We need a driverless parcel van to run between our depots and the parcel lockers on campuses and housing estates. There's no cab; a courier only loads and unloads it. We'd sell about 300 a year. It has to carry 500 kg in at least 1.2 m³. The lanes and gates are tight, so keep it under 3 m long, 1.25 m wide over everything that sticks out, and 1.75 m high, and let it turn within a 4 m radius. Empty it mustn't weigh more than 600 kg, or our recovery trailer can't take it. In the depots the vans stand with their right side against a wall, so loading and daily energy work happen from the left.

The drive is 5 kW on 72 V, which is what our chargers and mechanics are set up for. Loaded, it should do 45 km/h on the flat, get up a 15% ramp and cover 80 km. When it comes in flat it must be back on the road within ten minutes. The cargo body has to come off in half an hour, because customers will want other bodies later. If it touches someone in front or behind, it stops. If the power dies at 45 km/h, it stops by itself within 40 m, and one person can then push it aside on level ground. It lives outdoors and gets hosed down.

The software team buys the driving kit: two roof scanners of 103 mm diameter, a flat scanner for each side, cameras, and a computer of 300 x 200 x 75 mm. All of it needs a clear view and must be replaceable. We're a fabrication shop that builds light electric vehicles, with eight people on this line, and no single body tool may cost more than $10,000. Aim for $15,000 in parts and labour per van, without the driving kit.

# The design

**What the route asks of the van**

I budget 450 kg empty, so 950 kg laden. Potholes count as 2.5 g, which makes the cargo press with 500 x 9.81 x 2.5 = 12.3 kN. On a 15% ramp the wheels need (9,320 N x 0.148 + 140 N rolling) x 0.2775 m = 422 N m.

**Design decisions**

1. **Cargo above, battery between the axles.** A low hold between the wheel arches would be only 1.02 m long. It would need about 1.24 m of height for 1.2 m³, and it would take the one place from which a battery can slide out sideways. So the box runs over the wheels, 2,200 mm long, with the underside of its frame at 690 mm. Clear inside its frame it holds 2.117 x 0.917 x 0.686 m = 1.33 m³. Most of the driving kit sits in a fixed head ahead of it. Wheelbase is 1,660 mm and track 820 mm; the tyres span 985 mm under a 1,000 mm body.

2. **Swap the battery, don't wait for it.** Four 19.2 V, 135 Ah modules give 10.4 kWh. Filling that in ten minutes takes 62 kW, over 800 A at this voltage. Instead the pack slides out to the left on two polyethylene skids, through a hatch that drops out of the way. Two M8 screws clamp it against steel stops. Two pins in rubber bushes hold the far end, so the floating connector carries no load.

3. **One geared motor on a rigid rear axle.** Two direct hub motors would each need 211 N m and a controller of their own. One 5 kW motor with 60 N m at peak, through 20:63 and 19:64 helical gears (10.6:1, 96%), gives 611 N m and costs less. The price is a motor that rides unsprung. At 5,500 rpm the van does 54 km/h.
   - Each half shaft (42CrMo4) takes 305 N m. Its 20.4 mm neck sees 16T/πd³ = 183 MPa.
   - The outer 6206 bearing sees about 7 kN at 2.5 g, against a static rating of about 11 kN.

4. **Suspension with 45 mm of travel each way.** Four trailing links and a lateral rod guide the rear axle. Double wishbones carry the steered wheels. Coil-overs have 115 N/mm springs in front and 46 N/mm behind. A 16 mm stabiliser bar at the rear shares the roll between the axles.

5. **Steering without a driver.** A 42 N m worm-gear motor on a pinion of 13.5 mm pitch radius pushes the rack with 3.1 kN. I allow 150 N m at each pivot for turning on the spot: 300 / 0.11 m = 2.7 kN. At full lock the inner wheel's tie rod has a lever of only about 65 mm and the need rises to 3.7 kN, so the last quarter of the rack's travel must be steered while rolling. The software team has yet to be asked about that; if it needs full lock at standstill, the motor must be stronger.

6. **Braking when everything is dead.** A spring pushes the master piston, and a magnet holds it off only while it is fed. At 18 N/mm the spring still gives about 770 N when the pads bite, or 27 bar on the 19 mm piston. I estimate 0.26 g laden, which is 31 m from 45 km/h. An electric cylinder of 2.3 kN does the normal braking by adding up to 81 bar, and can draw back the spring's 1.2 kN. Contact strips at both ends and two stop buttons open wired loops that cut the drive torque and release the spring, with no software involved.

7. **Frame from one tube size.** The frame is S355 tube, 50 x 50 x 2 mm, sawn and MIG welded in a jig. The deck rails have 3 mm walls, since they carry the box's load to the posts; I estimate 200 MPa there at 2.5 g. One outside size keeps joints flush and stock cheap.

8. **Skin within the tool limit.** Press dies and large injection moulds cost far more than $10,000. Laid-up glass fibre would mean nine large panels a van, about eleven a day, too much for eight people. So the panels are vacuum formed from ASA to a 3 mm wall, and hatch and right side panel share a tool. Screws in 9 mm holes under wide washers let the panels grow in the sun.

9. **A box that lifts off.** It has a welded frame of 40 x 40 x 2 mm aluminium tube and 1.5 mm skins, to save mass above the deck. Both doors are on the left and turn 110°. Four M12 locks with oblong heads hold the box. Slackening a nut turns the head in line with its slot. Two guide pins centre the box before its single plug mates.
   - Each door latch pulls 120 N, against about 30 N of drag and 15 N of spring.

10. **Sensors and electronics.** The roof scanners stand under the tips of a visor. Each side scanner looks out of a slot between two hoods, which set the overall width. Scanners, cameras and computer are screwed on, so they can be changed. Two fans move 70 m³/h through the head; 275 W warms that air by 12 K. The power units sit on an aluminium tray above the battery.

**Making it**

- Frame, links: sawn and coped tube, laser-cut S235 brackets, welded and powder coated.
- Wheels: A356, gravity die cast face down, machined at hub and bead seats.
- Gear case: A356, sand cast and bored. Knuckles: investment-cast steel, since ears, arm and caliper lugs point several ways.
- Gears: 16MnCr5, hobbed and case hardened.
- Box skins, tray, pack case: aluminium sheet, laser cut and bent.
- Bought: motor, differential, dampers, calipers, brake and steering motors, modules, controllers, lamps, sensors.

**Cables and hoses**

- Battery and phase leads are 25 mm², 3.2 A/mm² at 80 A. The phases reach the axle in a slack loop.
- Steering has 10 mm² and the brake 6 mm², both in screwed clamps.
- Rigid brake pipes run to brackets on the deck rails, then hoses to the rear calipers. Front hoses have length for full lock and travel.

**Assembly**

1. Weld and coat the frame.
2. Hang the rear coil-overs, then the built-up axle, links and stabiliser.
3. Fit steering gear, brake cylinder and front corners.
4. Slide in the electrical tray; fit brake pipes, feeds, deck, cage and front harness.
5. Fit liners, battery, hatch and panels, lay the body harness, then fit the head.
6. Lower the box, tighten its locks, fit the wheels.

For service, the tray slides out to the left once the pack is out. The head's rear cover and the brake fluid are reached only with the box off.

**Check against the brief**

- 500 kg: to be tested; 200 MPa estimated in the rails, against a yield of 355.
- 1.2 m³: met, 1.33.
- Size: met, 2,650 long (limit 3,000), 1,116 over the side hoods (1,250), 1,565 high (1,750).
- 600 kg empty: 450 budgeted; to be weighed.
- 72 V, 5 kW: the motor's rating meets both. The pack has 4 x 19.2 = 76.8 V nominal and, at 3.65 V a cell, 24 x 3.65 = 87.6 V when full; whether the buyer's chargers suit that has to be asked.
- 45 km/h: met; the gearing allows 54, and an estimated 230 N of drag takes 2.9 of the 5 kW.
- 15% ramp: met for a short climb (611 N m at peak against 422). Steadily the motor gives only about 200 N m at the wheels, so how long it can climb is to be tested against the length of the buyer's ramps, which isn't known yet; a long one needs a motor with more steady torque.
- 80 km: to be tested; it allows 130 Wh/km.
- 4 m turning radius: about 3.4 at the outer front tyre and 3.6 over the bumper estimated; to be tested.
- Ten-minute turnround and half-hour box removal: to be tested.
- Stop on touch: wired at both ends; to be tested. At speed it's missed: after the touch the spring alone needs 31 m from 45 km/h. The design can't be released without a safety-rated scanner at each end that opens the same loops in time to stop the van before it reaches anyone, and is bridged while the van drives the other way; its range, the speed allowed near people and its share of the $15,000 have to be worked out.
- Dead stop in 40 m: 31 estimated once the pads bite, which leaves (40 - 31) / 12.5 = 0.7 s for them to do so; to be tested.
- Pushing by hand: about 140 N of rolling drag; to be tested. Nothing in the model lets that person steer the front wheels, so a hand drive for the steering has to be added. The key's tow position opens the brakes. If the 12 V supply is flat too, it must first be fed through the jump socket to open the parking calipers. On a wholly dead van the wheels are chocked first, and the brake spring is wound back by a nut reached from under the nose. The parking calipers would still hold the rear wheels, so each has a 6 mm hex socket in its back, beside the motor's plug, by which it's wound back from under the tail. The axle's link plates leave 410 - 72 - 283 = 55 mm there for a hex key whose short leg takes less than 40; to be tested. Nothing brakes the van then, so it's chocked again where it's left. Before it drives, the nut must be wound back out, clear of the rod's 30 mm stroke, or neither spring nor cylinder can brake.
- Outdoor life and hosing down: to be tested.
- Left-side access: met for loading, the battery, the key switch and the jump socket. The last two sit in the left rear wing, between hatch and wheel arch. On the right the wall would cover them, and the key would have to be turned before the van stood there.
- Driving kit: scanners and computer have their room and can be changed, those in the head and on its roof only with the box off; clear view to be tested.
- Body tools under $10,000: not costed; vacuum forming serves it.
- $15,000: not costed. The single motor, common tube sizes and formed panels serve it.
- 300 a year with eight people: not shown; the hours of work in each van have to be added up.

Weak spots: with 2.5 g on one rear wheel and the other in the air, I estimate only 1 mm between tyre and liner. Tolerances can use that up, so the rear bump buffers must become longer or stiffer before release. The rear springs reach an estimated 810 MPa at full bump, so they're shot-peened before they are painted, and must be cycled on a rig from full droop to full bump to see whether they last.

The safety-rated scanners and the hand drive for the steering aren't in the model yet.

design.py (build123d, millimetres) builds the pieces and their assembly, and ends with product, the parts list, where each made piece names the folder of its shop programs. Part 1 of 7:

FILE: design.py
"""Driverless parcel van. x points to the rear, -y is its left side, the origin lies on the road midway between the axles."""

import collections
import contextlib
import functools
import math

from build123d import *


# ---------------------------------------------------------------- sizes: the whole
WIDTH = 1000
WHEELBASE, TRACK = 1660, 820
TYRE_D, TYRE_W, TREAD_W = 555, 165, 116
FRONT_X, REAR_X, AXLE_Z = -WHEELBASE / 2, WHEELBASE / 2, TYRE_D / 2
LEFT, RIGHT = -1, 1
SIDES = {"left": LEFT, "right": RIGHT}
WHEEL_TRAVEL = 45  # each way
PAYLOAD_KG = 500

# ---------------------------------------------------------------- sizes: formed panels
WALL, GAP, DRAFT = 3, 4, 3
SILL_Z, SHOULDER_Z, SHOULDER_R = 180, 665, 16
SEAM_Y = 400  # the wings meet bumper and tail here
HATCH_HALF, HATCH_RIM_Y = 430, 468
TAIL_RIM_X = 1204
ARCH_R, ARCH_Z = 305, 285
CHEEK_X, FLARE_X, WAIST_X = -1000, 530, 445
CORNER_Y, CORNER_R, CHEEK_R, FLARE_R = 425, 40, 300, 150
TAIL_R, TAIL_SWEEP, TAIL_FLAT = 60, 12, 300
# height, x of the bumper's middle, x of its corner, x of the tail, tuck between the wheels
BODY_ROWS = [(140, -1300, -1218, 1282, 28), (240, -1300, -1218, 1282, 28), (370, -1300, -1216, 1291, 20), (480, -1250, -1206, 1295, 14), (700, -1224, -1196, 1288, 2)]
BULGE_ROWS = [(354, -1298, -1208), (374, -1304, -1213), (548, -1240, -1188)]  # the same for the bulge over the intake, which meets the bumper in an arch
INTAKE_Z, INTAKE_L, INTAKE_H = 340, 670, 16
STRIP_Z, STRIP_L, STRIP_H, STRIP_T, STRIP_R = 395, 836, 26, 6, 1.5
EDGE_H, EDGE_OUT, EDGE_IN, EDGE_END_X = 30, 24, 16, 1125  # contact strips
ENDS, EDGE_SHIFT = {"front": -1, "rear": 1}, {"front": 0, "rear": 19}  # the rear strip leads the tail lamps by 23
EDGE_RAIL_T, EDGE_RAIL_SHORT, EDGE_BOLTS, EDGE_BOLT_END = 3, 10, {"front": 6, "rear": 8}, 25
STRIP_LEAD_X, STRIP_LEAD_Y, LEAD_HOLE, LEAD_SLOT = {"front": -1276, "rear": 1278}, 45, 12, (40, 16)
HOOD_Z, HOOD_W, HOOD_OUT, HOOD_H, HOOD_R = 305, 190, 80, 55, 14
HOOD_SLOT = 25  # a second hood, turned over, closes the pod under the lidar's window
HOOD_BLOCK, HOOD_BLOCK_MITRE, HOOD_SCREW = (30, 20, 12), 14, (20, 80)  # each hood is screwed on from behind its panel
HEAD_BACK_X, HEAD_Z, HEAD_TOP_R = -956, (668, 1460), 14
HEAD_LEAN, HEAD_FACE_X, HEAD_FACE_R = 2.5, -1228, 3000  # the face at shoulder height, and its radius in plan
# height, y of the face's corner, x and y of the cheek's crease, its radius
HEAD_ROWS = [(630, 425, -1015, 487, 80), (1272, 415, -1015, 487, 80), (1325, 440, -1112, 490, 70), (1500, 440, -1105, 490, 70)]
PANE_Z, PANE_W, PANE_R, PANE_T, GLUE_LINE = (700, 1428), (690, 730), (90, 15), 3, 0.1  # pairs: bottom, top
SCREEN_Z, SCREEN = 1220, (580, 320)
HEADLAMP_Y, HEADLAMP_Z, HEADLAMP_D = 255, 795, 120
FRONT_CAMERA_Z, FRONT_CAMERA_D = 1010, 36
VISOR_X, VISOR_RISE = -122, 78  # from the back of the head's roof; its seam above that roof
VISOR_PLAN = [(-122, 0), (-116, 200), (-98, 400), (-66, 505), (0, 540), (62, 495), (98, 370), (120, 180), (126, 0)]
VISOR_TOP, VISOR_BELLY, VISOR_TAPER, VISOR_EDGE_R = 28, 14, 20, 32
VISOR_FOOT, VISOR_FOOT_X, VISOR_FOOT_R, VISOR_FOOT_DRAFT = (170, 410), -11, 25, 5
VISOR_CAMERA_Y, VISOR_CAMERA_Z, AERIAL_Y = 120, 35, 330
VISOR_GROOVE_Y, VISOR_GROOVE = 415, (3, 0.8)
VISOR_PILLARS, VISOR_PILLAR_D, VISOR_PILOT_DEPTH = [(x, side * y) for x, y in ((-55, 240), (55, 240), (0, 490)) for side in (-1, 1)], 16, 16
VISOR_SEAL_T, VISOR_SEAL_FITTED = 1.5, 1.1
LIDAR_X, LIDAR_Y, LIDAR_D, LIDAR_H = -112, 428, 103, 60
# fittings in the skin: x or y across the panel, and height
SIDE_SONARS = {"front": [(-1160, 520), (-485, 520)], "rear": [(1200, 465)]}
END_SONAR_Y, END_SONAR_Z = 240, 285
STOP_BUTTON_AT, START_BUTTON_AT, SIDE_LAMP_AT, MICROPHONE_AT = (1178, 548), (-984, 1012), (-1090, 745), (-1045, 1185)
TAIL_LAMP_AT, REAR_CAMERA_Z = (352, 565), 590
SERVICE_UNITS = {"Key switch": (560, 590), "Jump socket": (610, 590)}  # in the left rear wing: the right side stands against a wall
NOSE_PLUG_AT, BUMPER_PLUG_AT = (-1146, 1340), (365, 530)
SONAR_HOLE, MICROPHONE_HOLE, TRIM_PLUG_HOLE = 19, 4, 8
BARREL_D, BARREL_HOLE = 22, 22.25  # IEC 60947-5-1 mounting hole
LEDGE_SCREW_Y = 428
LEDGE_SCREWS = {"front": (-1060, -760, -470), "middle": (-330, 0, 330), "rear": (470, 830, 1170)}
SILL_CLEATS = {"front": (-1165, -487), "middle": (-300, 300), "rear": (487, 1185)}
END_CLEAT_Y = (-200, 0, 200)
CLEAT, CLEAT_T, CLEAT_L, CLEAT_HOLE = 40, 6, 30, 26
BUMPER_CLEAT_AT = (300, 622)
PANEL_HOLE, PANEL_SCREW_L = 9, 12  # under wide washers: room to set the gaps, and for the panels to grow in the sun
NOSE_CLEAT_Z = (830, 1130)

# ---------------------------------------------------------------- sizes: frame
TUBE, TUBE_WALL, TUBE_R = 50, 2, 4
RAIL_WALL, RAIL_R = 3, 6  # 200 MPa over the front posts, laden, at 2.5 g
LOW_Z, DECK_Z = 175, 640  # tube centres
LOW_TOP, DECK_UNDER, DECK_TOP = LOW_Z + TUBE / 2, DECK_Z - TUBE / 2, DECK_Z + TUBE / 2
RAIL_Y, SPINE_Y, BAY_X = 375, 100, 400
RAIL_OUT = RAIL_Y + TUBE / 2
NOSE_POST_X, TAIL_POST_X, BUMPER_BEAM_X, REAR_TOWER_X = -1125, 1175, -1195, 975
DECK_START = NOSE_POST_X - TUBE / 2
DECK_CROSS_X = (NOSE_POST_X, FRONT_X, -BAY_X, BAY_X, REAR_TOWER_X, TAIL_POST_X)
CROSS_L, CROSS_SCREW_Y = 2 * RAIL_Y - TUBE, (-200, 200)
PILOT, TAPPING_CLEAR = 3.8, 5.5  # for ST4.8 screws
DRAIN, CAP_PLAY = 8, 0.15  # the posts drain through the tubes that they stand on; caps close the ends of the level tubes
CLEAR = {3: 3.4, 4: 4.5, 5: 5.5, 6: 6.6, 8: 9, 10: 10.2, 12: 13}
RAIL_SLEEVE_WALL, RAIL_SLEEVE_HOLE = 2.5, {8: 14.25, 12: 18.25}  # sleeves keep bolts from crushing the rails
CLEVIS_T, CLEVIS_GAP, CLEVIS_W, CLEVIS_RISE = 4, 36, 40, 32
CARRIER_T, CARRIER_INSET, CARRIER_GAP = 4, 6, 0.5  # the rear carrier passes under the panels with that gap
CARRIER_RELIEF = [(-1156, 300), (-1146, 375, 60), (-1125, 442)]  # the front carrier stays 10 clear of the steered tyres at full droop
TAB_L, TAB_W, TAB_T = 44, 36, 6
LINER_HALF, LINER_R, LINER_T, LINER_FOOT, LINER_SCREW_Z = 320, 270, 3, 230, 280
LINER_Y, LINER_NOSE_Y, LINER_SCREW_X, LINER_STAY_T, LINER_STAY_DROP = (318, 482), 432, 25, 2, 24
DECK_T, TROUGH_Y, TROUGH_H, GROMMET_AT, GROMMET_D = 1.5, 320, 18, (-1040, 190), 64
UNDERTRAY_T = 3
LINER_PLUG_D = 64  # a socket reaches each box lock through it
FILLER_X = -560  # a plug in the deck lies over the brake fluid's cap
BAY_WALL_Z, BAY_WALL_SCREW_Z, TRAY_WALL_TOP, TRAY_WALL_SCREW_Z = (201, 476), (260, 450), 588, 565  # cooling air passes over the tray wall
CAGE, CAGE_WALL, CAGE_R, CAGE_PLATE_T = 25, 1.5, 2.5, 5
BULKHEAD_T, BULKHEAD_OPENING, BULKHEAD_MID_Z, COVER_LAP = 2, (660, 620), 1060, 24
BULKHEAD_X = HEAD_BACK_X - 6  # its back face lies under the rim of the nose, so that the screws clear the box
FOAM_T, FOAM_FITTED = 3, 2  # gaskets
CAGE_X = (NOSE_POST_X, BULKHEAD_X - BULKHEAD_T - CAGE / 2)
CAGE_BOLT_X, CAGE_SCREW_Z = (-1080, -1015), (710, 1060, 1400)
BEAM_T, BEAM_X, BEAM_BOLT_X = 8, (-186, -11), (-130, -55)
RACK_PLATE_T, RACK_PLATE_Z = 3, (690, 1415)
RACK_PLATE_X = CAGE_X[0] - CAGE / 2  # its back face

# ---------------------------------------------------------------- sizes: wheels; z runs outward from the tyre's middle
BEAD_R, RIM_HALF, RIM_LIP_R, RIM_LIP_T, WELL_R = 202.8, 63.5, 220, 10, 185  # ETRTO 16 x 5J H2
BEAD_TAPER, BEAD_SEAT, HUMP_FOOT, HUMP_Z, WELL_Z, RIM_TIP_R = 5, 15, 45.5, 42.5, 28, 6.5  # the same
WHEEL_OFFSET, SPOKE_BACK, NUT_SEAT, NUT_POCKET_D, RIM_BACK_LIP_T = 35, 37, 47, 30, 8
WHEEL_PAD_R, WHEEL_PAD_TOP, WHEEL_NOSE, CORED_R = 72, 56, 64, 26
SPOKES = 6
CAP_GROOVE = (61.6, 53, 56)
VALVE_HOLE, VALVE_SPOT, VALVE_WALL = 11.3, 17, 4  # ETRTO, for a TR 413 valve
SPOKE_ROWS = [(32, 34, 50, 62), (80, 56, 48, 67), (204, 32, 56, 72)]  # radius, width, top of the flank, ridge
STUDS, STUD_CIRCLE, SPIGOT_D = 4, 100, 60  # PCD 4 x 100
HUB_D, HUB_FACE, HUB_T = 124, 30, 10
DISC_D, DISC_T, HAT_D, HAT_BORE = 220, 10, 142, 128
CALIPER_ANGLE, CALIPER_EAR, CALIPER_FACE = 12, (60, 34), -30

# ---------------------------------------------------------------- sizes: front axle and steering
KINGPIN_LEAN, CASTER, KINGPIN_OFFSET = 10, 3, 70
UPPER_Z = 400
PIVOT_Y, LEG_SPLAY, LEG_SHIFT = SPINE_Y + TUBE / 2 + CLEVIS_RISE, 5, 9
PIVOT_SPREAD = {LOW_Z: 90, UPPER_Z: 105}  # the steering arm passes over the lower wishbone at full lock and droop
LOWER_TUBE, UPPER_TUBE = (25, 2.5), (20, 2)
EYE_D, EYE_L, BUSH_D, SLEEVE_D = 35, 30, 28, 16
RING_D, RING_H, SOCKET_D, BALL_D, STUD_NECK = 50, 26, 36, 22, 28
BALL_NUT = (35, 48, 7)  # thread, diameter, height
EAR_T, EAR_R, STUD_D, STUD_TAPER = 14, 20, 15, 1 / 8  # the studs seat in tapers of 1 : 8
WEB_Z, BOSS_D, BOSS_TOP, BACK_BORE = (-30, -14), 78, 17, 52
FRONT_BEARING, FRONT_BEARING_TOP = (30, 62, 38), 12  # DAC30620038
FRONT_BEARING_BACK = FRONT_BEARING_TOP - FRONT_BEARING[2]
CIRCLIP_GROOVE = (65, 2.15)  # DIN 472, 62
STEER_ARM, ARM_INSET, RACK_Z = 110, 14, 280  # at full lock, arm and tie rod stand at 143 degrees
DAMPER_FOOT_Y, DAMPER_HEAD_Y, SEAT_T = 262, 165, 8  # 235 MPa in the seat, laden, at 2.5 g
DAMPER_SEAT, DAMPER_CAP, DAMPER_TUBE, PISTON_DROP, PISTON_T, CAP_THREAD = 130, 50, {"front": 255, "rear": 250}, 220, 12, 48
FRONT_SPRING, REAR_SPRING = (12, 7.75, 218), (10, 9.25, 232)  # wire, active coils, free length: 115 and 46 N/mm carry the laden van at mid travel
FRONT_SPRING_D, REAR_SPRING_D, SPRING_CAP_D = 74, 72, 76  # bores of 50 and 52 over spigot and thread of 48
BUFFER_D, BUFFER_L = 38, 50  # springs and buffers carry the laden van at 2.8 g within the dampers' stroke; the rear buffers meet early, and keep the tyres off the liners as the axle rolls
RACK_D, RACK_HALF, RACK_BALL_Y, RACK_TRAVEL, RACK_TEETH, RACK_FLAT, RACK_PLAY = 22, 140, 160, 60, 31, 9, 0.1
RACK_POSE = -35
STEER_MODULE, STEER_TEETH, STEER_FACE = 1.5, 18, 26
RACK_X = FRONT_X + STEER_ARM
PINION_OFFSET = RACK_FLAT - STEER_MODULE + STEER_MODULE * STEER_TEETH / 2
HOUSING_X, HOUSING_HALF, HOUSING_Z = (-50, 22), 60, (-75, 40)  # about the rack's axis
RACK_SEAT_T = RACK_Z + HOUSING_Z[0] - LOW_TOP
HOUSING_BOLTS = [(x, y) for x in (-38, 10) for y in (-45, 45)]
STEER_MOTOR_BOLTS = [(x, y) for x in (-40, 10) for y in (-51, 51)]
RACK_BUSH_D, RACK_BUSH_SEAT, RACK_BUSH_COLLAR = 28, 30, 10
BELLOWS_FOLDS, BELLOWS_FLANK, BELLOWS_WALL, BELLOWS_ROOT = 12, 11.5, 1.2, 19  # the folds work from 90 to 210; they have 276 of wall and are solid at 29
CUFF_L, CUFF_T, CUFF_LIP, CUFF_GROOVE, CUFF_BAND, ROD_CUFF = 10, 2.5, 0.6, (6, 0.8), (7, 0.6), 65  # groove and band: width and depth; the small cuff's distance from the ball
PINION_TOP_BEARING, PINION_FOOT_BEARING, PINION_FOOT_Z, PINION_ROOM = (17, 40, 12), (12, 28, 8), -28, 33
ANVIL_WAY = 22  # through the housing's base: an anvil backs the foot bearing's inner ring while the pinion is pressed in
BRAKE_X, BRAKE_Z, BRAKE_SEAT_T, BRAKE_BOLT_Y, BRAKE_STROKE = -640, 490, 6, 30, 30
BRAKE_SPRING, BRAKE_SPRING_D, BRAKE_SPRING_L = (6, 13, 177), 44, 112  # 1200 N as held off; let go, it gives 27 bar, which brakes the laden van at 0.26 g
BRAKE_STANDOFF, BRAKE_SPACER_D, COLLAR_T = 150, 14, 6
ACTUATOR_L, CAGING_GAP, CAGING_THREAD = 240, BRAKE_STROKE + 2, 52  # the caging nut is parked clear of the stroke
CALIPER_PISTON = {"Front caliper": 40, "Rear caliper": 30}  # with the reducing valves, the front wheels lock first, empty or laden
CLAMPS = {"Pipe clamp": (4.75, 28, 27), "Hose clamp": (6.4, 28, 27), "Feed clamp": (10, 28, 27), "Steering feed clamp": (14, 42, 33), "Phase clamp": (19, 50, 36)}  # DIN 3015-1: bore, width, height
CLAMP_L, CLAMP_PLATE_T, UNION_AT, HOSE_BRACKET_T = 30, 3, (660, 220), 4

# ---------------------------------------------------------------- sizes: rear axle
HELIX, BACKLASH = 15, 0.1
FIRST_STAGE, SECOND_STAGE = (2, 20, 63), (2.5, 19, 64)  # module, teeth of pinion and wheel
LAY_X = -SECOND_STAGE[0] * sum(SECOND_STAGE[1:]) / 2 / math.cos(math.radians(HELIX))
MOTOR_X = LAY_X - FIRST_STAGE[0] * sum(FIRST_STAGE[1:]) / 2 / math.cos(math.radians(HELIX))
FINAL_RATIO = FIRST_STAGE[2] / FIRST_STAGE[1] * SECOND_STAGE[2] / SECOND_STAGE[1]
RING_GEAR_W, RING_GEAR_BORE, RING_BOLTS, RING_BOLT_CIRCLE = 30, 90, 6, 112
LAY_PINION_W, LAY_WHEEL_Y, LAY_WHEEL_W, LAY_HUB_W, LAY_SEAT_D = 34, 20, 20, 26, 25
MOTOR_PINION_Y, MOTOR_PINION_W = 19, 22
CASE_ROOM, CASE_WALL, CASE_FLOOR, CASE_DEPTH, CASE_DRAFT = (92, 56), 7, 10, 50, 2
CASE_FLANGE, CASE_FLANGE_T, CASE_BOLT_OUT = 25, 14, 16
AXLE_BOSS, LAY_BOSS, MOTOR_PAD, PLUG_BOSS = (122, 82), (66, 72), (116, 62), (28, 64)  # diameter, height
OIL_PLUGS = [(-15, -76), (-72, 52)]  # the drain at the sump's lowest place; 0.4 l of oil go in at the breather
DIFF_BEARING, DIFF_BEARING_Y, LAY_BEARING, AXLE_BEARING = (40, 68, 15), 55, (20, 47, 14), (30, 62, 16)
SEAL, SEAL_Y, SEAL_CONE = (28, 40, 7), 72, (56, 62)  # its lip clears the spline, and a cone of 14 degrees leads it onto its seat
MOTOR_SPIGOT, MOTOR_BOLT_CIRCLE, MOTOR_FLANGE_T, MOTOR_NECK, MOTOR_D, MOTOR_L = 60, 92, 8, 36, 176, 170
FLANGE_D, FLANGE_T, FLANGE_BOLTS, FLANGE_BOLT_CIRCLE = 118, 10, 6, 96
AXLE_TUBE, AXLE_TUBE_END = (60, 4), 335
AXLE_END_Y = TRACK / 2 + CALIPER_FACE
END_D, END_BOLT_CIRCLE, RETAINER_T = 100, 82, 10
SPLINE, HUB_SPLINE, MOTOR_SPLINE = (1, 23, 32), (1, 27, 31), (1, 17, MOTOR_PINION_W)  # involute: module, teeth, length; 20 MPa on the hub's flanks at peak torque
END_FLOAT = 0.3  # of layshaft and differential, in the left half of the case
SHAFT_START, SHAFT_NECK, SHAFT_BAR = 10, 100, 35
LINK_Y, LINK_Z, LINK_PIVOT_X = 260, (175, 365), BAY_X + TUBE / 2 + CLEVIS_RISE
AXLE_PLATE_T, REAR_DAMPER_FOOT = 5, (85, -55)
ROD_ARM_Y, ROD_HANGER_Y = -185, 180
ROD_Z = AXLE_Z + TUBE / 2 + CLEVIS_RISE
ROD_FRAME_Y = ROD_HANGER_Y - TUBE / 2 - CLEVIS_RISE
AXLE_ROLL = 3
STABILISER_D, STABILISER_R, STABILISER_ARM, STABILISER_TIP = 16, 45, 190, 33  # 6 kN m a radian: front and rear share the roll evenly
STABILISER_PAD_T, STABILISER_MOUNT, STABILISER_MOUNT_Y, STABILISER_STRAP_T = 10, 40, 195, 3
STABILISER_SCREWS, STABILISER_Z = [(-36, 0), (36, 0)], LOW_TOP + STABILISER_PAD_T + STABILISER_MOUNT / 2
STABILISER_EYE_X = TAIL_POST_X - STABILISER_ARM

# ---------------------------------------------------------------- sizes: box
BOX_X, BOX_Z, SKIN = (-950, 1250), (690, 1460), 1.5
BOX_L, BOX_MID = BOX_X[1] - BOX_X[0], sum(BOX_X) / 2
BAR, BAR_WALL, BAR_R = 40, 2, 3
BAR_Y = WIDTH / 2 - SKIN - BAR / 2
BAR_Z = (BOX_Z[0] + BAR / 2, BOX_Z[1] - SKIN - BAR / 2)
BAR_X = (BOX_X[0] + SKIN + BAR / 2, BOX_X[1] - SKIN - BAR / 2)
FLOOR_BEARER_X, ROOF_BOW_X, FLOOR_T = (-620, -290, 40, 370, 700, 1040), (-210, 510), 2
WALL_LAP = BAR / 2  # the right wall and the roof share the upper rail
ROOF_W = WIDTH + 1  # its flanges pass frame and end walls with 0.5 of room a side
OPENING_L, OPENING_Z = BAR_X[1] - BAR_X[0] - BAR, (BAR_Z[0] + BAR / 2, BAR_Z[1] - BAR / 2)
OPENING_H = OPENING_Z[1] - OPENING_Z[0]
DOOR_W, DOOR_H, DOOR_T, DOOR_SWING = (OPENING_L - 3 * GAP) / 2, OPENING_H - 2 * GAP, 25, 110
PIVOT_INSET, PIVOT_BLOCK, PIVOT_BUSH_D, DOOR_PIVOT_HOLE, RIVET_NUT_D, RIVET_NUT_HEAD = 14, (40, 20), 12, 12.5, 9, 13
PIVOT_DEPTH = SKIN + PIVOT_BLOCK[1] / 2
HINGE_SPREAD, HINGE_Y = OPENING_L / 2 - GAP - PIVOT_INSET, WIDTH / 2 - PIVOT_DEPTH
HANDLE_X, HANDLE_Z, HANDLE, HANDLE_SCREWS = 79, 1104, (145, 34, 14), 100
STIFFENER, STIFFENER_WALL, STIFFENER_R, STIFFENER_Z, STIFFENER_SPAN = 20, 1.5, 2, 321, (50, 1025)
STAY_POST, STAY_PIN, STAY_REACH = 240, 560, 40  # from the pivots of the open door: 200 N at the handle pull 1.1 kN in the stay
STAY_W, STAY_T, TRACK_T = 20, 10, 5
STAY_SPRING, STAY_SPRING_D = (2, 3.5, 21), 13  # wire, active coils, free length: its 170 N hold the open door with 15 N m
KEEPER_X, KEEPER_T, KEEPER_HOLE, KEEPER_REACH, DOOR_LATCH_RISE = 42, 6, (16, 13), 16, 34  # from the seam and the doors' middle
BOLT, BOLT_BEVEL, BOLT_THROW, BOLT_PLAY = (10, 14), (14, 13), 15, 0.5  # the keeper pushes the bevel back, and the bolt springs into its window
DOOR_SEAL, SEAM_SEAL, SEAL_SQUEEZE = (12, 1), (18, 1.5), 3  # diameter and wall of each bulb
RUNNER_W, RUNNER_L = 50, 2120
LOCK_X, LOCK_HEAD, LOCK_PAD_T = (-560, 1100), (36, 16, 12), 6
LOCK_STOP, LOCK_STOP_T, LOCK_TURN = 16, 10, 94  # two blocks on each pad stop the head across its slot and along it
LOCK_SPRING, LOCK_SPRING_D, LOCK_POCKET = (1.2, 4, 32), 15.5, (17, 20)  # its 11 N keep the slack lock's head above the slot and between the stops
GUIDE_D, GUIDE_H, GUIDE_HOLE, GUIDE_OFFSET = 16, 60, 18, 50  # two pins centre the box before its plug meets the socket
BOX_PLUG_AT, PLUG_TAB_T = (-878, -60), 3

# ---------------------------------------------------------------- sizes: hatch, battery and electrics
HATCH_AXIS, HATCH_LUG_T, HATCH_RIB_T, HATCH_BOLT_AT = (451, 206), 5, 8, (415, 570)
HATCH_HEEL, HATCH_STOP_TOP = 10, 236  # the ribs reach so far behind the axis
HATCH_SWING = 105  # it slopes away under the forks of the trolley that takes the pack
HATCH_RIB_X, LATCH_SCREWS, LATCH_NOSE, LATCH_RISE = 360, 48, 34, 15
PACK, PACK_Z, PACK_T, PACK_END_T, PACK_LID_T, PACK_PULL = (600, 700, 248), 225, 3, 8, 2, 700
PACK_FLANGE, PACK_BEND_R, LID_PITCH, PACK_HANDLE = 24, 4, 115, (160, 50, 18)  # the handle: its screws' distance, height and thickness
SKID, SKID_REBATE, SKID_X, SKID_SINK, SKID_SINK_D, SKID_SLEEVE_D, CHANNEL_T = (50, 23), (9, 8), 240, 11, 19, 9, 2
MODULE, MODULE_Y, MODULE_POLE_X = (560, 135, 190), (-268, -128, 12, 152), 240  # a module's plus pole lies at its -x; every second one is turned round
FOOT_SEAL = (10, 2, 1.5)  # O-rings round the screws in the pack's floor: bore, cord, depth of their recess
POLE_Z, POLE_Y, BUSBAR, SWITCH_LINK = PACK_T + MODULE[2] + 6, 292, (24, 3), 60
# on the pack's far wall: width, height, x, and x of the poles from there
PACK_UNITS = {"Main fuse": (90, 40, 210, (-30, 30)), "Contactor": (64, 60, 102.5, (-17.5, 17.5)), "Battery manager": (170, 90, -180, ()), "Precharge relay": (70, 26, 205, ())}
PACK_UNIT_Z = {**dict.fromkeys(PACK_UNITS, POLE_Z), "Precharge relay": POLE_Z + 42}
PACK_PLUG_Z, PACK_PLUG, PACK_PLUG_SCREWS, PACK_PLUG_POLE = 175, (84, 36), 108, 25
PLUNGER_AT, PLUNGER_THREAD, PLUNGER_PIN, PLUNGER_LUG, PACK_KEEPER_T, PACK_VENT_AT = (90, -380), (20, 1.5), 12, (50, 20), 12, (-200, 215)
PACK_SCREW_AT, PACK_EAR, PACK_STOP_T, PACK_SCREW_L, PACK_SCREW_TURNS = (165, -12), (44, 22), 15, 20, 10  # two screws draw the pack's ears against its stops
PACK_PIN_AT = (90, 50)  # two pins hold its far end in rubber bushes
TRAY_Z, TRAY_T, TRAY_LIP, TRAY_HALF_Y = 504, 2, 26, 395
TRAY_SCREW_Z, TRAY_PLAY, RIVET_NUT_T = TRAY_Z - 17, 2, 1.5  # shims fill the play to the posts' rivet nuts once the tray is in
TRAY_L, TRAY_RIB_Y = 2 * (BAY_X - RIVET_NUT_T - TRAY_PLAY) - TUBE, (-175, 40, 140, 258)  # it is welded on a ladder of six tubes
BOARD, BOARD_R, BOARD_HOLE = (160, 100, 1.6), 3, 3.2
BOARD_SCREWS = [(x, y) for x in (-75, 0, 75) for y in (-45, 45)]
BOARD_PLUGS = {  # use, place and nets
    "J1": ("supply", (-55, 35), ["SUPPLY", "GND"]),
    "J2": ("steering and brake", (-22, 35), ["CAN_H", "CAN_L", "RUN", "GND"]),
    "J3": ("drive", (55, 35), ["CAN_H", "CAN_L", "ENABLE_A", "ENABLE_B", "TOW", "GND"]),
    "J4": ("battery", (22, 35), ["+12V", "GND", "CAN_H", "CAN_L"]),
    "J5": ("sonars", (55, -35), ["SONAR_FEED", "GND", "LIN"]),
    "J6": ("lamps", (22, -35), ["+12V", "OUT1", "OUT2", "OUT3", "OUT4", "+12V", "OUT1", "OUT4"]),
    "J7": ("box or fans", (-55, -35), ["+12V", "OUT5", "OUT6", "IN1", "IN2", "+12V"]),
    "J8": ("hatch or button", (-22, -35), ["+12V", "OUT7", "IN3", "IN4", "GND"]),
    "J9": ("stop loops", (68, -18), ["LOOP_FEED", "GND", "STOP_B", "STOP_A", "LOOP_A2", "LOOP_A3", "LOOP_B2", "LOOP_B3"]),
}
SINGLE_ROW_PLUGS = ("J2", "J3", "J5", "J6", "J8")  # the others have two rows: no two headers take the same plug
# length, width, height, and place on the tray
TRAY_UNITS = {"Motor controller": (200, 150, 60, (230, 170)), "Converter": (200, 130, 55, (-30, 230)), "Fuse box": (170, 90, 35, (-240, 40)),
              "Parking brake controller": (100, 70, 30, (280, -60)), "Board case": (250, 190, 76, (40, -200))}
BACKUP, BACKUP_AT = (151, 98, 94), (-265, 250)
CASES, BOARD_CASE_WALL, BOARD_CASE_BOSS, CASE_SOCKET_Z = {"Board case": TRAY_UNITS["Board case"][:3], "Head case": (200, 150, 76)}, 3, 12, 48
# the sealed sockets in their walls: the way each looks, its place along the wall, and the board's pins that its own lead to, in turn
CASE_SOCKETS = {
    "Board case": {
        "front": ((-1, 0), 0, {"J2": (1, 2, 3), "J7": (1, 2, 3, 4, 5)}),
        "tray": ((0, 1), -30, {"J1": (1, 2), "J3": (1, 2, 3, 4, 5)}),
        "battery": ((0, 1), 55, {"J4": (1, 2, 3, 4)}),
        "lamps": ((1, 0), -40, {"J5": (1, 2, 3), "J6": (1, 2, 3, 4, 5, 6, 7, 8)}),
        "stop": ((1, 0), 20, {"J9": (1, 2, 3, 4, 5, 6, 7, 8), "J8": (1, 2, 3, 4)}),
    },
    "Head case": {
        "head supply": ((-1, 0), 15, {"J1": (1, 2), "J2": (1, 2)}),
        "fans": ((0, -1), -26, {"J7": (1, 2, 3, 6), "J8": (1, 3)}),
        "headlamps": ((0, -1), 26, {"J6": (1, 2, 3, 4, 5, 6, 7)}),
    },
}
# the same for the plate in the head; places are y and z
COMPUTER, COMPUTER_AT, HEAD_BOARD_AT, HORN_AT = (300, 200, 75), (0, 1160), (-65, 855), (95, 800)
COMPUTER_EAR, COMPUTER_EAR_T = 22, 3
FAN, FAN_T, FAN_SCREWS, FAN_AT = 80, 25, 71.5, (435, 1290)  # two fans draw 70 m3/h from the bumper's intake up through the head: 12 K over ambient at 275 W
ROOF_GASKET_T, ROOF_GASKET_FITTED = 1, 0.85
TIE_MOUNT = (25, 6)

# ---------------------------------------------------------------- features that many pieces share
X, Y, Z = Vector(1, 0, 0), Vector(0, 1, 0), Vector(0, 0, 1)
CUT, KEEP = Mode.SUBTRACT, Mode.INTERSECT
FAR = 2000


def sin(angle):
    return math.sin(math.radians(angle))


def cos(angle):
    return math.cos(math.radians(angle))


def tan(angle):
    return math.tan(math.radians(angle))


def at(origin, z=Z, x=None):
    """A place, by its origin and the ways of its z and x."""
    z = Vector(z).normalized()
    x = Vector(x) if x is not None else (X if abs(z.X) < 0.9 else Y)
    return Plane(origin=origin, x_dir=x - z * x.dot(z), z_dir=z).location


def spot(place, *point):
    return (place * Pos(*point)).position


def heading(place, way=Z):
    return spot(place, *way) - place.position


def ring_of(diameter, count, start=0, centre=(0, 0)):
    return [(centre[0] + diameter / 2 * cos(start + 360 * k / count), centre[1] + diameter / 2 * sin(start + 360 * k / count)) for k in range(count)]


def corners_of(length, width, centre=(0, 0)):
    return [(centre[0] + i * length / 2, centre[1] + j * width / 2) for i in (-1, 1) for j in (-1, 1)]


def shifted(places, by):
    return [(x + by[0], y + by[1]) for x, y in places]


def span(size):
    return sorted(size) if isinstance(size, tuple) else (-size / 2, size / 2)


def block(x, y, z, mode=Mode.ADD, r=0):
    """A box; each size is centred, or a pair from and to. r rounds its upright edges."""
    low, high = zip(span(x), span(y), span(z))
    box = Solid.make_box(*(b - a for a, b in zip(low, high)), Plane(low))
    add(box.fillet(r, box.edges().filter_by(Axis.Z)) if r else box, mode=mode)


def boss(diameter, z, places=((0, 0),), mode=Mode.ADD):
    low, high = span(z)
    add([Solid.make_cylinder(diameter / 2, high - low, Plane((x, y, low))) for x, y in places], mode=mode)


def bore(diameter, z, places=((0, 0),)):
    boss(diameter, z, places, CUT)


def pin(diameter, start, way, length, mode=Mode.ADD):
    add(Solid.make_cylinder(diameter / 2, length, Plane(origin=start, z_dir=way)), mode=mode)


def blind_thread(size, mouth, way):
    """A tapped hole with its core drilled three pitches deeper."""
    pin(size, mouth, way, THREAD_DEPTH[size], CUT)
    pin(CORE[size], mouth, way, THREAD_DEPTH[size] + 3 * PITCH[size], CUT)


def outline(points, radius=0):
    """A closed polygon; a third number on a point is its own corner radius."""
    area = sum(a[0] * b[1] - a[1] * b[0] for a, b in zip(points, [*points[1:], points[0]]))
    with BuildSketch() as sketch:
        Polygon(*[p[:2] for p in (points if area > 0 else points[::-1])], align=None)
        for x, y, *own in points:
            if r := own[0] if own else radius:
                fillet(sketch.vertices().sort_by_distance((x, y, 0))[0], r)
    return sketch.sketch


def lobe(a, ra, b, rb):
    """Two circles and the tangents between them."""
    way = math.degrees(math.atan2(b[1] - a[1], b[0] - a[0]))
    turn = math.degrees(math.acos((ra - rb) / math.dist(a, b)))
    on = lambda centre, r, angle: (centre[0] + r * cos(way + angle), centre[1] + r * sin(way + angle))
    with BuildSketch() as sketch:
        with BuildLine():
            ThreePointArc(on(a, ra, turn), on(a, ra, 180), on(a, ra, -turn))
            Line(on(a, ra, -turn), on(b, rb, -turn))
            ThreePointArc(on(b, rb, -turn), on(b, rb, 0), on(b, rb, turn))
            Line(on(b, rb, turn), on(a, ra, turn))
        make_face()
    return sketch.sketch


def prism(sketch, along, plane=Plane.XY, mode=Mode.ADD):
    """Extrudes a sketch drawn on that plane over a span of the plane's normal."""
    low, high = span(along)
    extrude(plane.offset(low) * sketch, amount=high - low, dir=plane.z_dir, mode=mode)


def spun(profile, mode=Mode.ADD):
    """Revolves a half section of (radius, z) about z."""
    revolve((Plane.XZ * outline(profile)).faces(), Axis.Z, mode=mode)


def sleeve(bore_d, outer_d, z, lead=0.5):
    """The half section of a plain ring with chamfered edges."""
    (z0, z1), r0, r1 = span(z), bore_d / 2, outer_d / 2
    return [(r0 + lead, z0), (r1 - lead, z0), (r1, z0 + lead), (r1, z1 - lead), (r1 - lead, z1), (r0 + lead, z1), (r0, z1 - lead), (r0, z0 + lead)]


def folded(path, t, r):
    """The section of a bent sheet: the metal lies left of the path, and bends have the inner radius r."""
    points = [Vector(*p) for p in path]
    runs = [(b - a).normalized() for a, b in zip(points, points[1:])]
    near, far = [], []
    for point, before, after in zip(points, [runs[0], *runs], [*runs, runs[-1]]):
        other, turn = point + Z.cross(before + after) * (t / (1 + before.dot(after))), before.cross(after).Z
        radii = (0, 0) if abs(turn) < 1e-9 else (r + t, r) if turn > 0 else (r, r + t)
        near.append((point.X, point.Y, radii[0]))
        far.append((other.X, other.Y, radii[1]))
    return outline(near + far[::-1])


def pan(length, width, height, t):
    """A sheet on z = 0 with its four edges folded up, and its corners relieved."""
    for plane, across, along in ((Plane.XZ, length, width), (Plane.YZ, width, length)):
        prism(folded([(-across / 2, height), (-across / 2, 0), (across / 2, 0), (across / 2, height)], t, t), along - 6 * t, plane)


def hexagon(flats, z, mode=Mode.ADD):
    prism(outline(ring_of(flats / cos(30), 6)), z, mode=mode)


def slot(length, width, centre=(0, 0), angle=0):
    with BuildSketch() as sketch:
        with Locations(centre):
            SlotOverall(length, width, rotation=angle)
    return sketch.sketch


def window(length, width, r, centre=(0, 0)):
    with BuildSketch() as sketch:
        with Locations(centre):
            RectangleRounded(length, width, r)
    return sketch.sketch


def square_tube(length, size=TUBE, wall=TUBE_WALL, r=TUBE_R):
    prism(window(size, size, r) - window(size - 2 * wall, size - 2 * wall, r - wall), (0, length))


def wall_holes(diameter, stations, side=1, size=TUBE, y=0):
    """Holes through the +x or -x wall of a square tube; side 0 goes through both."""
    for z in stations:
        pin(diameter, (0 if side else -size, y, z), X * (side or 1), 2 * size, CUT)


def pitch_radius(module, teeth, helix=0):
    return module * teeth / 2 / cos(helix)


def tooth_outline(module, teeth, helix=0, backlash=BACKLASH, room=0):
    """Involute teeth of 20 degrees, the first on +x."""
    r, pressure = pitch_radius(module, teeth, helix), math.atan(tan(20) / cos(helix))
    base, tip, root = r * math.cos(pressure), r + module + room, r - 1.25 * module + room
    foot = max(base, root)
    involute = lambda angle: math.tan(angle) - angle
    half = lambda q: math.pi / 2 / teeth - backlash / 2 / r + involute(pressure) - involute(math.acos(min(1, base / q)))
    on = lambda q, k, flank: (q * math.cos(2 * math.pi * k / teeth + flank * half(q)), q * math.sin(2 * math.pi * k / teeth + flank * half(q)))
    edges = []
    for k in range(teeth):
        edges += [Edge.make_line(on(root, k, flank), on(foot, k, flank)) for flank in (-1, 1) if base > root]
        edges += [Edge.make_three_point_arc(*(on(q, k, flank) for q in (foot, (foot + tip) / 2, tip))) for flank in (-1, 1)]
        edges += [Edge.make_line(on(tip, k, -1), on(tip, k, 1)), Edge.make_line(on(root, k, 1), on(root, k + 1, -1))]
    return Face(Wire.combine(edges)[0])


def toothed(module, teeth, z, helix=0):
    """A gear body over that span of z; its first tooth lies on +x at half its width. A positive helix is right-handed."""
    low, high = span(z)
    twist = math.degrees((high - low) * tan(helix) / pitch_radius(module, teeth, helix))
    section = Pos(0, 0, low) * Rot(0, 0, -twist / 2) * tooth_outline(module, teeth, helix)
    add(Solid.extrude_linear_with_rotation(section, (0, 0, low), (0, 0, high - low), twist) if helix else Solid.extrude(section, Z * (high - low)))


def spline_bore(spline):
    """The hole for a splined shaft."""
    return tooth_outline(*spline[:2], backlash=BACKLASH - 0.02, room=0.15)


def relief(diameter, low, high):
    spun([(diameter / 2, low), (diameter, low), (diameter, high), (diameter / 2, high)], CUT)


def keyseat(width, length, floor, z):
    """DIN 6885 A, open toward +x."""
    prism(slot(length, width, (0, z), 90), (floor, floor + width), Plane.YZ, CUT)


# ---------------------------------------------------------------- standard parts
PITCH = {3: 0.5, 4: 0.7, 5: 0.8, 6: 1, 8: 1.25, 10: 1.5, 12: 1.75}
CORE = {3: 2.5, 4: 3.3, 5: 4.2, 6: 5, 8: 6.8, 10: 8.5, 12: 10.2}
THREAD_DEPTH = {4: 11, 6: 14, 8: 18, 12: 22}
FLATS = {6: 10, 8: 13, 10: 16, 12: 18, 20: 30, 22: 27}
CAP_HEAD = {3: (5.5, 2.5), 4: (7, 3), 5: (8.5, 4), 6: (10, 5), 8: (13, 6), 10: (16, 8)}  # diameter, key
BUTTON_HEAD = {4: (7.6, 2.2, 2.5), 5: (9.5, 2.75, 3), 6: (10.5, 3.3, 4)}  # diameter, height, key
HEX_HEAD = {6: 4, 8: 5.3, 10: 6.4}
NUT_H = {6: 5.2, 8: 6.8, 10: 8.4, 12: 10.8}
THIN_NUT_H = {10: 5, 12: 6, 20: 10, 22: 6}
KEYWAY = {14: 9.3, 25: 15.8}  # DIN 6885: how far a hub's keyway reaches from the axis
WASHER = {6: (6.4, 18, 1.6), "shaft end": (6.4, 24, 2), "friction": (8.4, 24, 2), "door": (8.2, 14, 1.5), "tray": (6.4, 15, TRAY_PLAY), 12: (13, 24, 2.5), 20: (21, 37, 3)}  # hole, diameter, thickness
CLINCH = {4: (7.9, 2, 5.4), 5: (8.7, 2, 6.4), 6: (11, 4, 8.75)}  # diameter, height, hole


def make_cap_screw(size, length):
    with BuildPart() as screw:
        head, key = CAP_HEAD[size]
        spun([(0, -length), (size / 2 - 0.6, -length), (size / 2, 0.6 - length), (size / 2, 0), (head / 2, 0), (head / 2, 0.9 * size), (head / 2 - 0.1 * size, size), (0, size)])
        hexagon(key, (0.45 * size, size), CUT)
    return screw.part


def make_button_screw(size, length):
    with BuildPart() as screw:
        head, height, key = BUTTON_HEAD[size]
        spun([(0, -length), (size / 2 - 0.6, -length), (size / 2, 0.6 - length), (size / 2, 0), (head / 2, 0), (head / 2, 0.2 * height), (0.4 * head, 0.65 * height), (0.24 * head, height), (0, height)])
        hexagon(key, (0.4 * height, height), CUT)
    return screw.part


def make_hex_bolt(size, length):
    with BuildPart() as bolt:
        spun([(0, -length), (size / 2 - 0.6, -length), (size / 2, 0.6 - length), (size / 2, 0), (0, 0)])
        hexagon(FLATS[size], (0, HEX_HEAD[size]))
    return bolt.part


def make_tapping_screw():
    with BuildPart() as screw:
        spun([(0, -13), (0.5, -13), (2.4, -9.2), (2.4, 0), (4.55, 0), (4.55, 2.3), (3, 4), (0, 4)])
        block(4.4, 1, (1.8, 4), CUT)
        block(1, 4.4, (1.8, 4), CUT)
    return screw.part


def make_shoulder_screw(shoulder, length):
    """ISO 7379 with an M6 thread."""
    with BuildPart() as screw:
        spun([(0, -length - 10), (2.4, -length - 10), (3, -length - 9.4), (3, -length), (shoulder / 2 - 0.02, -length), (shoulder / 2 - 0.02, 0), (6.5, 0), (6.5, 5.5), (0, 5.5)])
        hexagon(4, (2.5, 5.5), CUT)
    return screw.part


def make_lock_nut(size):
    with BuildPart() as nut:
        hexagon(FLATS[size], (0, NUT_H[size]))
        boss(0.88 * FLATS[size], (0, NUT_H[size] + 0.3 * size))
        bore(size, FAR)
    return nut.part


def make_thin_nut(size):
    with BuildPart() as nut:
        hexagon(FLATS[size], (0, THIN_NUT_H[size]))
        bore(size, FAR)
    return nut.part


def make_clinch_nut(size):
    with BuildPart() as nut:
        diameter, height, hole = CLINCH[size]
        boss(diameter, (0, height))
        boss(hole, (-0.9, 0))
        bore(size, FAR)
    return nut.part


def make_panel_screw():
    _, d, t = WASHER[6]
    with BuildPart() as screw:
        add(Pos(0, 0, t) * make_button_screw(6, PANEL_SCREW_L))
        boss(d, (0, t))
    return screw.part


def make_rivet_nut():
    with BuildPart() as nut:
        spun([(3, -14), (RIVET_NUT_D / 2, -14), (RIVET_NUT_D / 2, 0), (RIVET_NUT_HEAD / 2, 0), (RIVET_NUT_HEAD / 2, RIVET_NUT_T), (3, RIVET_NUT_T)])
    return nut.part


def make_washer(size):
    with BuildPart() as washer:
        hole, diameter, t = WASHER[size]
        boss(diameter, (0, t))
        bore(hole, FAR)
    return washer.part


def make_key(width, length):
    """DIN 6885 A; it lies along y on z = 0."""
    with BuildPart() as key:
        prism(slot(length, width, angle=90), (0, min(width, 7)))
    return key.part


def race(bearing):
    return bearing[0] + 0.32 * (bearing[1] - bearing[0])


def ball_row(bearing, play=0):
    return sleeve(race(bearing) - 1, sum(bearing[:2]) - race(bearing) + play, (bearing[2] / 4 - play, 3 * bearing[2] / 4 + play), 0.3)


def make_inner_ring(bearing, balls=False):
    with BuildPart() as ring:
        spun(sleeve(bearing[0], race(bearing), (0, bearing[2]), 0.3))
        if balls:
            spun(ball_row(bearing))
    return ring.part


def make_outer_ring(bearing, balls=False):
    with BuildPart() as ring:
        spun(sleeve(race(bearing) + 0.6, bearing[1], (0, bearing[2]), 0.3))
        if balls:
            spun(ball_row(bearing, 0.02), CUT)
    return ring.part


# ---------------------------------------------------------------- the skin
def plan(nose_x, corners, radii, inset):
    """A symmetric outline seen from above: an arc across the front, then straight runs through the right side's corners."""
    with BuildSketch() as sketch:
        with BuildLine():
            ThreePointArc((corners[0][0], -corners[0][1]), (nose_x, 0), corners[0])
            Polyline(*corners, *[(x, -y) for x, y in reversed(corners)])
        make_face()
        for (x, y), radius in zip(corners, radii):
            fillet([v for v in sketch.vertices() if math.dist((v.X, abs(v.Y)), (x, y)) < 0.01], radius)
        if inset:
            offset(amount=-inset, kind=Kind.INTERSECTION)
    return sketch.sketch


def body_plan(row, inset):
    _, nose, corner, tail, tuck = row
    half = WIDTH / 2
    corners = [(corner, CORNER_Y), (CHEEK_X, half), (-FLARE_X, half), (-WAIST_X, half - tuck), (WAIST_X, half - tuck), (FLARE_X, half), (tail - TAIL_SWEEP, half), (tail, TAIL_FLAT)]
    return plan(nose, corners, [CORNER_R, CHEEK_R, *[FLARE_R] * 4, TAIL_R, CHEEK_R], inset)


def ledge(pull):
    """The top of the panels that leave their tool that way; it falls outward by the draft."""
    rim = Vector(pull[0] * TAIL_RIM_X, pull[1] * SEAM_Y, SHOULDER_Z)
    return Plane(origin=rim, x_dir=Vector(pull) * cos(DRAFT) - Z * sin(DRAFT), z_dir=Z * cos(DRAFT) + Vector(pull) * sin(DRAFT))


@functools.cache
def lower_body(inset, pull=None):
    """The lower body as one solid, inset from its outer skin, with the shoulder of the panels that are pulled that way."""
    with BuildPart() as body:
        if pull:
            add(lower_body(inset))
            split(bisect_by=ledge(pull).offset(-inset), keep=Keep.BOTTOM)
            split(bisect_by=Plane(origin=ledge(pull).origin - Vector(pull) * 20, z_dir=pull))
            top = body.faces().sort_by(Axis.Z)[-1]
            fillet(top.edges().sort_by(Axis((0, 0, 0), pull))[1:], SHOULDER_R - inset)
        else:
            loft([Pos(0, 0, row[0]) * body_plan(row, inset) for row in BODY_ROWS], ruled=True)
    return body.part


def face_x(z, y=0):
    """Where the head's face lies."""
    return HEAD_FACE_X + (z - SHOULDER_Z) * tan(HEAD_LEAN) + HEAD_FACE_R - math.sqrt(HEAD_FACE_R**2 - y**2)


ROOF = at((HEAD_BACK_X, 0, HEAD_Z[1]), Z * cos(DRAFT) - X * sin(DRAFT))  # the head's roof

@functools.cache
def head_body(inset):
    back = HEAD_BACK_X + 30
    with BuildPart() as head:
        loft([Pos(0, 0, z + inset / 4) * plan(face_x(z), [(face_x(z, corner), corner), (x, y), (back, y + (back - x) * tan(DRAFT))], [CORNER_R, radius], inset)
              for z, corner, x, y, radius in HEAD_ROWS], ruled=True)
        split(bisect_by=Plane(ROOF).offset(-inset), keep=Keep.BOTTOM)
        fillet(head.faces().sort_by(Axis.Z)[-1].edges().sort_by(Axis.X)[:-1], HEAD_TOP_R - inset)
    return head.part


@functools.cache
def on_skin(body, face, across, z, inset=0):
    """The place on that face of a body (a side, "front" or "rear"): z points out of it and x upward."""
    out = {"front": -X, "rear": X}.get(face) or Y * face
    start = (Y if out.X else X) * across + Z * z + out * FAR
    point, normal = min(body(inset).find_intersection_points(Axis(start, -out)), key=lambda hit: (hit[0] - start).length)
    return at(point, normal if normal.dot(out) > 0 else -normal, Z)


def pierce(diameter, place):
    pin(diameter, spot(place, 0, 0, 2 * WALL), -heading(place), 5 * WALL, CUT)


def ledge_screw(x, side):
    return Pos(x, 0, 0) * ledge((0, side, 0)).location * Pos(LEDGE_SCREW_Y - SEAM_Y, 0, 0)


def tail_screw(y):
    return Pos(0, y, 0) * ledge((1, 0, 0)).location * Pos(LEDGE_SCREW_Y - SEAM_Y - GAP, 0, 0)


def side_shell(x, rim=SEAM_Y + GAP):
    """A length of the left side's skin."""
    add(lower_body(0, (0, LEFT, 0)))
    block(x, (-FAR, -rim), (SILL_Z, FAR), KEEP)
    add(lower_body(WALL, (0, LEFT, 0)), mode=CUT)


@functools.cache
def wing(end):
    axle = FRONT_X if end == "front" else REAR_X
    with BuildPart() as panel:
        side_shell((math.copysign(HATCH_HALF + GAP, axle), math.copysign(FAR, axle)))
        prism(slot(4 * ARCH_R, 2 * ARCH_R, (axle, ARCH_Z - ARCH_R), 90), FAR, Plane.XZ, CUT)
        for x, z in SIDE_SONARS[end]:
            pierce(SONAR_HOLE, on_skin(lower_body, LEFT, x, z))
        for x in LEDGE_SCREWS[end]:
            pierce(PANEL_HOLE, ledge_screw(x, LEFT))
        if end == "rear":
            split(bisect_by=Plane.XY.offset(SILL_Z + CARRIER_GAP))
            pierce(BARREL_HOLE, on_skin(lower_body, LEFT, *STOP_BUTTON_AT))
    return panel.part


def other_hand(piece, plane=Plane.XZ):
    with BuildPart() as twin:
        mirror(piece, about=plane)
    return twin.part


def make_left_front_wing():
    return wing("front")


def make_right_front_wing():
    return other_hand(wing("front"))


def make_left_rear_wing():
    with BuildPart() as panel:
        add(wing("rear"))
        for place in SERVICE_UNITS.values():
            pierce(BARREL_HOLE, on_skin(lower_body, LEFT, *place))
    return panel.part


def make_right_rear_wing():
    return other_hand(wing("rear"))


SIDE_LIDAR_SCREWS, SIDE_LIDAR_PLUG = [(22, -40), (22, 40)], (18, 0)


def hood_places(side):
    """The upper hood, and the lower one, which is turned over."""
    lip, chin = (on_skin(lower_body, side, 0, HOOD_Z - HOOD_SLOT - drop).position for drop in (0, HOOD_H))
    return on_skin(lower_body, side, 0, HOOD_Z), at(lip, (lip - chin).cross(X * side), chin - lip)


def hood_screws(side):
    return [on_skin(lower_body, side, k * HOOD_SCREW[1], spot(place, HOOD_SCREW[0], 0, 0).Z) for place in hood_places(side) for k in (-1, 1)]


def lidar_holes():
    seat = on_skin(lower_body, LEFT, 0, HOOD_Z)
    pierce(BARREL_HOLE, seat * Pos(*SIDE_LIDAR_PLUG))
    for hole in SIDE_LIDAR_SCREWS:
        pierce(CLEAR[5], seat * Pos(*hole))
    for screw in hood_screws(LEFT):
        pierce(TAPPING_CLEAR, screw)


def make_hatch():
    with BuildPart() as panel:
        side_shell(2 * HATCH_HALF, HATCH_RIM_Y)
        lidar_holes()
    return panel.part


def make_side_panel():
    """Drawn on the left like the hatch, whose tool it shares, and fitted on the right."""
    with BuildPart() as panel:
        side_shell(2 * HATCH_HALF)
        lidar_holes()
        for x in LEDGE_SCREWS["middle"]:
            pierce(PANEL_HOLE, ledge_screw(x, LEFT))
    return panel.part


def bumper_body(inset):
    """The lower body with the bulge over the intake."""
    with BuildPart() as body:
        loft([Pos(0, 0, z) * plan(nose, [(corner, CORNER_Y), (CHEEK_X, CORNER_Y)], [CORNER_R], inset) for z, nose, corner in BULGE_ROWS], ruled=True)
        add(lower_body(inset))
    return body.part


def make_bumper():
    outside, inside = bumper_body(0), bumper_body(WALL)
    with BuildPart() as panel:
        add(outside)
        block((-FAR, CHEEK_X), 2 * SEAM_Y, (SILL_Z, SHOULDER_Z), KEEP)
        add(inside, mode=CUT)
        prism(slot(INTAKE_L, INTAKE_H, (0, INTAKE_Z)), (-FAR, 0), Plane.YZ, CUT)
        for side in SIDES.values():
            pierce(SONAR_HOLE, on_skin(lower_body, "front", side * END_SONAR_Y, END_SONAR_Z))
            pierce(TRIM_PLUG_HOLE, on_skin(lower_body, "front", side * BUMPER_PLUG_AT[0], BUMPER_PLUG_AT[1]))
    return panel.part


def make_trim_plug():
    r = TRIM_PLUG_HOLE / 2
    return turned([(0, -WALL - 3), (r - 1, -WALL - 3), (r + 0.8, -WALL - 0.2), (r, -WALL - 0.2), (r, 0), (r + 2.5, 0), (r + 1.5, 1.2), (0, 1.5)])


def make_tail():
    with BuildPart() as panel:
        add(lower_body(0, (1, 0, 0)))
        block((TAIL_RIM_X, FAR), 2 * SEAM_Y, (SILL_Z + CARRIER_GAP, FAR), KEEP)
        add(lower_body(WALL, (1, 0, 0)), mode=CUT)
        pierce(BARREL_HOLE, on_skin(lower_body, "rear", 0, REAR_CAMERA_Z))
        for side in SIDES.values():
            pierce(SONAR_HOLE, on_skin(lower_body, "rear", side * END_SONAR_Y, END_SONAR_Z))
            pierce(BARREL_HOLE, on_skin(lower_body, "rear", side * TAIL_LAMP_AT[0], TAIL_LAMP_AT[1]))
        for y in CROSS_SCREW_Y:
            pierce(PANEL_HOLE, tail_screw(y))
    return panel.part


def face_holes():
    """Diameter, y and z of what looks out through both nose and pane."""
    return [(FRONT_CAMERA_D + 2, 0, FRONT_CAMERA_Z), *[(HEADLAMP_D + 2, side * HEADLAMP_Y, HEADLAMP_Z) for side in SIDES.values()]]


def screen_opening():
    return window(*SCREEN, 15, (0, SCREEN_Z))


VISOR_SCREWS = corners_of(60, 300, (VISOR_FOOT_X + 20, 0))
VISOR_CABLE_HOLE, LIDAR_SCREWS = (40, VISOR_FOOT_X + 45), [(-30, 0), (30, 0)]


def roof_holes():
    """Diameter, x and y of the holes through the head's roof and the sensor beam."""
    holes = [(VISOR_CABLE_HOLE[0], VISOR_X + VISOR_CABLE_HOLE[1], 0), *[(CLEAR[6], VISOR_X + x, y) for x, y in VISOR_SCREWS]]
    for side in SIDES.values():
        holes += [(BARREL_HOLE, LIDAR_X, side * LIDAR_Y), *[(CLEAR[6], LIDAR_X + x, side * LIDAR_Y) for x, _ in LIDAR_SCREWS]]
    return holes


def make_nose():
    with BuildPart() as shell:
        add(head_body(0))
        block((-FAR, HEAD_BACK_X), FAR, (HEAD_Z[0], FAR), KEEP)
        add(head_body(WALL), mode=CUT)
        prism(screen_opening(), (-FAR, 0), Plane.YZ, CUT)
        for diameter, y, z in face_holes():
            pin(diameter, (-FAR, y, z), X, FAR, CUT)
        for diameter, x, y in roof_holes():
            pierce(diameter, ROOF * Pos(x, y))
        for side in SIDES.values():
            pierce(BARREL_HOLE, on_skin(head_body, side, *SIDE_LAMP_AT))
            pierce(TRIM_PLUG_HOLE, on_skin(head_body, side, *NOSE_PLUG_AT))
        pierce(BARREL_HOLE, on_skin(head_body, LEFT, *START_BUTTON_AT))
        for k in range(-2, 3):
            pierce(MICROPHONE_HOLE, on_skin(head_body, LEFT, *MICROPHONE_AT) * Pos(0, 7 * k))
    return shell.part


def pane_outline():
    (low, high), (narrow, wide) = PANE_Z, PANE_W
    return outline([(-narrow / 2, low, PANE_R[0]), (narrow / 2, low, PANE_R[0]), (wide / 2, high, PANE_R[1]), (-wide / 2, high, PANE_R[1])])


def face_drum(out):
    """The leaning cylinder that the head's face lies on, grown by out."""
    with BuildPart() as drum:
        with BuildSketch(Plane.XY.offset(SHOULDER_Z - 50)):
            with Locations((face_x(SHOULDER_Z - 50) + HEAD_FACE_R, 0)):
                Circle(HEAD_FACE_R + out)
        extrude(amount=900, dir=(sin(HEAD_LEAN), 0, cos(HEAD_LEAN)))
    return drum.part


PANE_CREST = at((face_x(0) - GLUE_LINE, 0, 0), Z * sin(HEAD_LEAN) - X * cos(HEAD_LEAN), -Y)


def make_pane():
    with BuildPart() as pane:
        prism(pane_outline(), 100, Plane(PANE_CREST))
        add(face_drum(GLUE_LINE + PANE_T), mode=KEEP)
        add(face_drum(GLUE_LINE), mode=CUT)
        for diameter, y, z in face_holes():
            pierce(diameter, at((face_x(z, y) - PANE_T / 2, y, z), (-1, y / HEAD_FACE_R, tan(HEAD_LEAN))))
    return pane.part


def visor_plan(inset):
    """The wing seen from above, drawn in by inset all round."""
    points = [*VISOR_PLAN, *[(x, -y) for x, y in VISOR_PLAN[-2:0:-1]]][::-1]
    rim = Edge.make_spline([Vector(*p) for p in points], periodic=True)
    stations = [k / 96 for k in range(96)]
    return Face(Wire([Edge.make_spline([rim @ k + Z.cross(rim % k) * inset for k in stations], periodic=True, parameters=[*stations, 1])]))


@functools.cache
def visor_crown(inset):
    """The upper half of the wing, with its seam on z = 0."""
    with BuildPart() as crown:
        loft([Pos(0, 0, z) * visor_plan(z * tan(VISOR_TAPER) + inset / cos(VISOR_TAPER)) for z in (-12, VISOR_TOP - inset)])
        fillet(crown.faces().sort_by(Axis.Z)[-1].edges(), VISOR_EDGE_R - inset)
    return crown.part


@functools.cache
def visor_belly(inset):
    """The lower half of the wing and its foot, which stands on z = 0."""
    under, narrower = VISOR_RISE - VISOR_BELLY + inset, inset * tan(45 - VISOR_FOOT_DRAFT / 2)
    with BuildPart() as foot:
        with BuildSketch(Plane.XY.offset(inset)):
            with Locations((VISOR_FOOT_X, 0)):
                RectangleRounded(VISOR_FOOT[0] - 2 * narrower, VISOR_FOOT[1] - 2 * narrower, VISOR_FOOT_R - narrower)
        extrude(amount=under - inset + 2, taper=-VISOR_FOOT_DRAFT)
        fillet(foot.faces().sort_by(Axis.Z)[0].edges(), 8 - inset)
    with BuildPart() as belly:
        loft([Pos(0, 0, z) * visor_plan((VISOR_RISE - z) * tan(VISOR_TAPER) + inset / cos(VISOR_TAPER)) for z in (under, VISOR_RISE + 12)])
        fillet(belly.faces().sort_by(Axis.Z)[0].edges(), 8 - inset)
        add(foot.part)
    return belly.part


def make_visor_top():
    with BuildPart() as shell:
        add(visor_crown(0))
        split(bisect_by=Plane.XY)
        add(visor_crown(WALL), mode=CUT)
        with Locations(*[(0, side * VISOR_GROOVE_Y, VISOR_TOP) for side in SIDES.values()]):
            Box(FAR, VISOR_GROOVE[0], 2 * VISOR_GROOVE[1], mode=CUT)
    return shell.part


VISOR_PILLAR_L = VISOR_TOP + VISOR_BELLY + VISOR_SEAL_FITTED - 2 * WALL
